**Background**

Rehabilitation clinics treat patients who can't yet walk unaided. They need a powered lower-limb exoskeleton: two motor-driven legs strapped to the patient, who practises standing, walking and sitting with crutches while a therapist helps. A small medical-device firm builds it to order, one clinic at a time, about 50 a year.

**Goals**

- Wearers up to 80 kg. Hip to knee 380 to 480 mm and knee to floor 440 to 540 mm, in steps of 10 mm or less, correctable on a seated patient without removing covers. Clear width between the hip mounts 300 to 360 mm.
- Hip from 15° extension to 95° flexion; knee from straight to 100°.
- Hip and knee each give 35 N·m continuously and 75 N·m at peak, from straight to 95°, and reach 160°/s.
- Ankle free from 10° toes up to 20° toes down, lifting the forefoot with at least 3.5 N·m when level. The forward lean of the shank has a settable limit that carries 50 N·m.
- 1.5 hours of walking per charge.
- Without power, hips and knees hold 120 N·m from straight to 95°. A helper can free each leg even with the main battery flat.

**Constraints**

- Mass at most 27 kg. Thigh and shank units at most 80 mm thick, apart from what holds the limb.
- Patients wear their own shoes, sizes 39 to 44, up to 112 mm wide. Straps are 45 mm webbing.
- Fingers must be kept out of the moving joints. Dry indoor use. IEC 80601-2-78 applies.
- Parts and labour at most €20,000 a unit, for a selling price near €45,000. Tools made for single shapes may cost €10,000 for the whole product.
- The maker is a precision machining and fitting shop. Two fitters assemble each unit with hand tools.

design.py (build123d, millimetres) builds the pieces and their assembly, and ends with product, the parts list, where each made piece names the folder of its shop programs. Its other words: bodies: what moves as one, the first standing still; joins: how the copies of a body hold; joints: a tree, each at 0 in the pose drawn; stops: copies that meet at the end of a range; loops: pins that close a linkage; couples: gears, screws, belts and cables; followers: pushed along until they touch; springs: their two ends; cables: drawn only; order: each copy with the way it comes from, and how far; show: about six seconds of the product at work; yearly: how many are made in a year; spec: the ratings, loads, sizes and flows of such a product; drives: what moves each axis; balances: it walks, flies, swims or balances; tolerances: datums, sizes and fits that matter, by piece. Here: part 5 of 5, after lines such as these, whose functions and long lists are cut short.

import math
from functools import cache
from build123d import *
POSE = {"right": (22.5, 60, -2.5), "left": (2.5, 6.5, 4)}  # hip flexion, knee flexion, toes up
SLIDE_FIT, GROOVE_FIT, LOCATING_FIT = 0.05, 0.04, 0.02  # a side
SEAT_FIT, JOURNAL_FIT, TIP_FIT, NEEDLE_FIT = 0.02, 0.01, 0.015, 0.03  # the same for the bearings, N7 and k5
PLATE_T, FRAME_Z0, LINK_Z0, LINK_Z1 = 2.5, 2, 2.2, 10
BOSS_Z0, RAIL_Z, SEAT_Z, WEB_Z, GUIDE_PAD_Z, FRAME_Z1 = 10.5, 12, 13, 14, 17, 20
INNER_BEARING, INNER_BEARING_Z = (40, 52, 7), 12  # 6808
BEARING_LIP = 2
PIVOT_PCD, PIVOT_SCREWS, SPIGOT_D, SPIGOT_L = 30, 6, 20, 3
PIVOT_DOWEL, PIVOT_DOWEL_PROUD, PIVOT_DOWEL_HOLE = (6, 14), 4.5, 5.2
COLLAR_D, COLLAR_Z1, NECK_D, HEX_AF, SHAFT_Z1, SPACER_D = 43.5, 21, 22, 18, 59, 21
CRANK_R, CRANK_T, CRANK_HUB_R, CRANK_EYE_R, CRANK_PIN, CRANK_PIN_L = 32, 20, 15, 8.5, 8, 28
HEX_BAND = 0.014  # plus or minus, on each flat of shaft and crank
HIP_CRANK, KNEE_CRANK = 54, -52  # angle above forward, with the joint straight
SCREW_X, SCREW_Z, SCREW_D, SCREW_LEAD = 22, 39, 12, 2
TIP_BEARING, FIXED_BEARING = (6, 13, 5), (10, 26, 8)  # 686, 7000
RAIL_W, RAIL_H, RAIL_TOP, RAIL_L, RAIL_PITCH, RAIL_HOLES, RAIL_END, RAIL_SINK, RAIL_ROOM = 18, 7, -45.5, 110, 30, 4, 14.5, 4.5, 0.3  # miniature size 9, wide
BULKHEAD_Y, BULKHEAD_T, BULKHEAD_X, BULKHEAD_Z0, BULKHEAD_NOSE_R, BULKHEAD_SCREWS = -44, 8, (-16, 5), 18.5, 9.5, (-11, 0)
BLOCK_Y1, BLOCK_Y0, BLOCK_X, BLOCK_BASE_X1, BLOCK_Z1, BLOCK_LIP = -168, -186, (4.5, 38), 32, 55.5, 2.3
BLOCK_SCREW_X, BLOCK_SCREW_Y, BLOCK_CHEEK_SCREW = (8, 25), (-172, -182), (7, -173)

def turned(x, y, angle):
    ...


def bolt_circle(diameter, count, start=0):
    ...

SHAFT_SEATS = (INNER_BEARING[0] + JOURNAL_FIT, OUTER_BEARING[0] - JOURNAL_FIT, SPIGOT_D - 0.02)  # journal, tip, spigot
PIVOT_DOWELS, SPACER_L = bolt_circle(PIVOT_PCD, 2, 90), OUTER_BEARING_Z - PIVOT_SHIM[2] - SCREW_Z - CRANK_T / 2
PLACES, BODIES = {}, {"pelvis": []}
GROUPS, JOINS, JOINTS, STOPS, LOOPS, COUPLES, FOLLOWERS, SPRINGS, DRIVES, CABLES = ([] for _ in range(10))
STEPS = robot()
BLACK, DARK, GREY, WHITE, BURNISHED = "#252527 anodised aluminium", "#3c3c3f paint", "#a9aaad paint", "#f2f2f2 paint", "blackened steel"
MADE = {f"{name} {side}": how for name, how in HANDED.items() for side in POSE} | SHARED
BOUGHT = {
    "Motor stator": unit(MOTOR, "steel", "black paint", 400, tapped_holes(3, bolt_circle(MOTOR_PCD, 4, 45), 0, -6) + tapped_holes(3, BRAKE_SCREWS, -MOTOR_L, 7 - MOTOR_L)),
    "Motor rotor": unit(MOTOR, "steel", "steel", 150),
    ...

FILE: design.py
def grooved_foot(x, flanks, base, bore, hand=1):
    """A foot that stands in a groove of the frame. From its base, the flanks, the top that carries the cheek and the ball screw's bearing seat are held close."""
    points = [[x, y, hand * (base + 3)] for y in flanks]
    faces = [{"at": point, "place": LOCATING_FIT} for point in [*points, [min(x, BLOCK_CHEEK_SCREW[0] + 6), sum(flanks) / 2, hand * BLOCK_Z1]]]
    return {"general": "ISO 2768-mK", "datums": [[x, sum(flanks) / 2, hand * base], points[0]], "features": [*faces, {"at": [SCREW_X, sum(flanks) / 2, hand * SCREW_Z], "d": bore, "position": 2 * LOCATING_FIT}]}


def frame_seats(hand):
    """The seats of rail, screw block, bulkhead and pivot bearing are milled in one set-up."""
    seats = [(-10, (BLOCK_Y0 + BLOCK_Y1) / 2, SEAT_Z), (sum(BULKHEAD_SCREWS) / 2, BULKHEAD_Y, BULKHEAD_Z0), (INNER_BEARING[1] / 2 - BEARING_LIP / 2, 0, INNER_BEARING_Z)]
    return {"general": "ISO 2768-mK", "datums": [[SCREW_X + 5, RAIL_TOP - RAIL_L / 2, hand * RAIL_Z]], "features": [{"at": [x, y, hand * z], "place": LOCATING_FIT} for x, y, z in seats]}


def hexagon_flats(across_flats, z, band):
    """The hexagon carries a reversing torque with little play, so its flats are held close."""
    return [{"at": [x, y, z], "place": band} for x, y in bolt_circle(across_flats, 6, 30)]


def pivot_face(spigot, dowel, crank_angle, into, hand=1, more=()):
    """A face of the pivot's flange: its two dowels are held close to the register. into: the way from the face into the metal."""
    holes = [{"at": [*turned(*point, crank_angle), hand * (LINK_Z1 + 2 * into)], "d": dowel, "size": "H7", "position": LOCATING_FIT} for point in PIVOT_DOWELS]
    return {"general": "ISO 2768-mK", "datums": [[*turned(PIVOT_PCD / 2, 0, crank_angle + 30), hand * LINK_Z1], [spigot / 2, 0, hand * (LINK_Z1 - SPIGOT_L / 2)]], "features": [*holes, *more]}


HANDS = {"right": 1, "left": -1}
TOLERANCES = (
    {"Bulkhead": grooved_foot(sum(BULKHEAD_SCREWS) / 2, (-BULKHEAD_T / 2, BULKHEAD_T / 2), BULKHEAD_Z0, TIP_BEARING[1] - TIP_FIT)}
    | {f"Screw block {side}": grooved_foot(SCREW_X, (BLOCK_Y0, BLOCK_Y1), SEAT_Z, FIXED_BEARING[1], hand) for side, hand in HANDS.items()}
    | {f"{link} frame {side}": frame_seats(hand) for link in ("Thigh", "Shank") for side, hand in HANDS.items()}
    | {"Pivot shaft": pivot_face(SHAFT_SEATS[2], PIVOT_DOWEL[0] - SEAT_FIT, 0, 1, more=hexagon_flats(HEX_AF - 2 * LOCATING_FIT, SCREW_Z, HEX_BAND))}
    | {"Crank": {"general": "ISO 2768-mK", "datums": [[CRANK_R / 2, 0, 0]], "features": hexagon_flats(HEX_AF, CRANK_T / 2, HEX_BAND)}}
    | {f"{disc} {side}": pivot_face(SPIGOT_D, PIVOT_DOWEL[0] + LOCATING_FIT, angle, -1, hand) for disc, angle in (("Hip hanger", HIP_CRANK), ("Thigh link", KNEE_CRANK)) for side, hand in HANDS.items()}
)


def posture(right, left):
    return {f"{side} {joint}": angle - drawn for side, angles in (("right", right), ("left", left)) for joint, angle, drawn in zip(("hip", "knee", "ankle"), angles, POSE[side])}


STRIKE, STANCE, PUSH_OFF, SWING, SEATED = (22, 4, 0), (2.5, 6.5, 4), (-14, 14, 8), (22.5, 60, -2.5), (88, 90, 2)

product = {
    "name": "Powered lower-limb rehabilitation exoskeleton",
    "yearly": 50,
    "pieces": {name: {"folder": name.lower().replace(" ", "_"), "material": material, "finish": finish} for name, (material, finish) in MADE.items()}
    | {"Shank cuff bracket": {"folder": "cuff_bracket", "material": MADE["Cuff bracket"][0], "finish": BURNISHED}}  # the same piece, its zinc passivated black
    | BOUGHT,
    "bodies": BODIES,
    "joins": JOINS,
    "joints": JOINTS,
    "stops": STOPS,
    "loops": LOOPS,
    "couples": COUPLES,
    "followers": FOLLOWERS,
    "springs": SPRINGS,
    "drives": DRIVES,
    "tolerances": TOLERANCES,
    "balances": True,  # it walks with its wearer, who keeps the balance on crutches
    # Drive rail: two packs in series, 50.4 V (42 to 58.8), 25 A 70 V fuse, through the cut-off on the power board, which the stop button opens.
    #   Each leg has a 12 A fuse and one loom (4 x 0.75 mm2, the CAN pair, PERMIT and RESCUE, 12 A peak) to the hip driver, and the knee loom goes on from there.
    #   Each driver feeds its motor through two contacts a phase, 6 A rated and 12 A peak, draws 6 A from the rail at most, and makes its own 12 V 1 A and 3.3 V, which drop out under 34 V.
    #   What the packs can't take back, a chopper on the power board sends to the braking resistor: 255 W at 62 V, against 180 W in sitting down.
    #   Brakes, at all four joints: 12 V 0.5 A each, through two switches in series on the driver. The controller works one, and PERMIT the other:
    #   that is 12 V through the stop button's second contact, so a stop closes the brakes whatever the controllers or the back-driven motors do.
    #   Motor encoders with the winding thermistors, and joint encoder boards: 3.3 V, on two sockets of their driver, which cuts the current back as the motor warms.
    #   Sole films: on the knee drivers. All four drivers are alike, so the sole socket stays free at the hips.
    # Logic rail: 12 V 1 A from the converter on the power board, by its own fuse and the power switch, to the main board, which stays on after a stop or a blown main fuse.
    #   Mode button and the six lamps: on the main board. Power switch, stop button and charging socket (58.8 V 3 A): on the power board. There is no fan.
    # Release rail: 12.8 V 1 A a leg from the release battery, by a 3 A fuse on the power board. While a helper holds a leg's release button, RESCUE opens that leg's two brakes,
    #   with the packs flat, a fuse blown, the power off or the stop pressed. The leg then bends with about 10 N m.
    "cables": CABLES,
    "order": GROUPS + STEPS,
    "show": [{"move": posture(*legs), "seconds": seconds} for legs, seconds in (
        ((STRIKE, PUSH_OFF), 0.7), ((STANCE, SWING), 0.7), ((PUSH_OFF, STRIKE), 0.7), ((SWING, STANCE), 0.7), ((STANCE, STANCE), 0.6), ((SEATED, SEATED), 1.4), ((STANCE, STANCE), 1.4))],
    "spec": {"grams": 22000, "volts": 50.4, "watts": 180, "run_hours": 1.5},
}
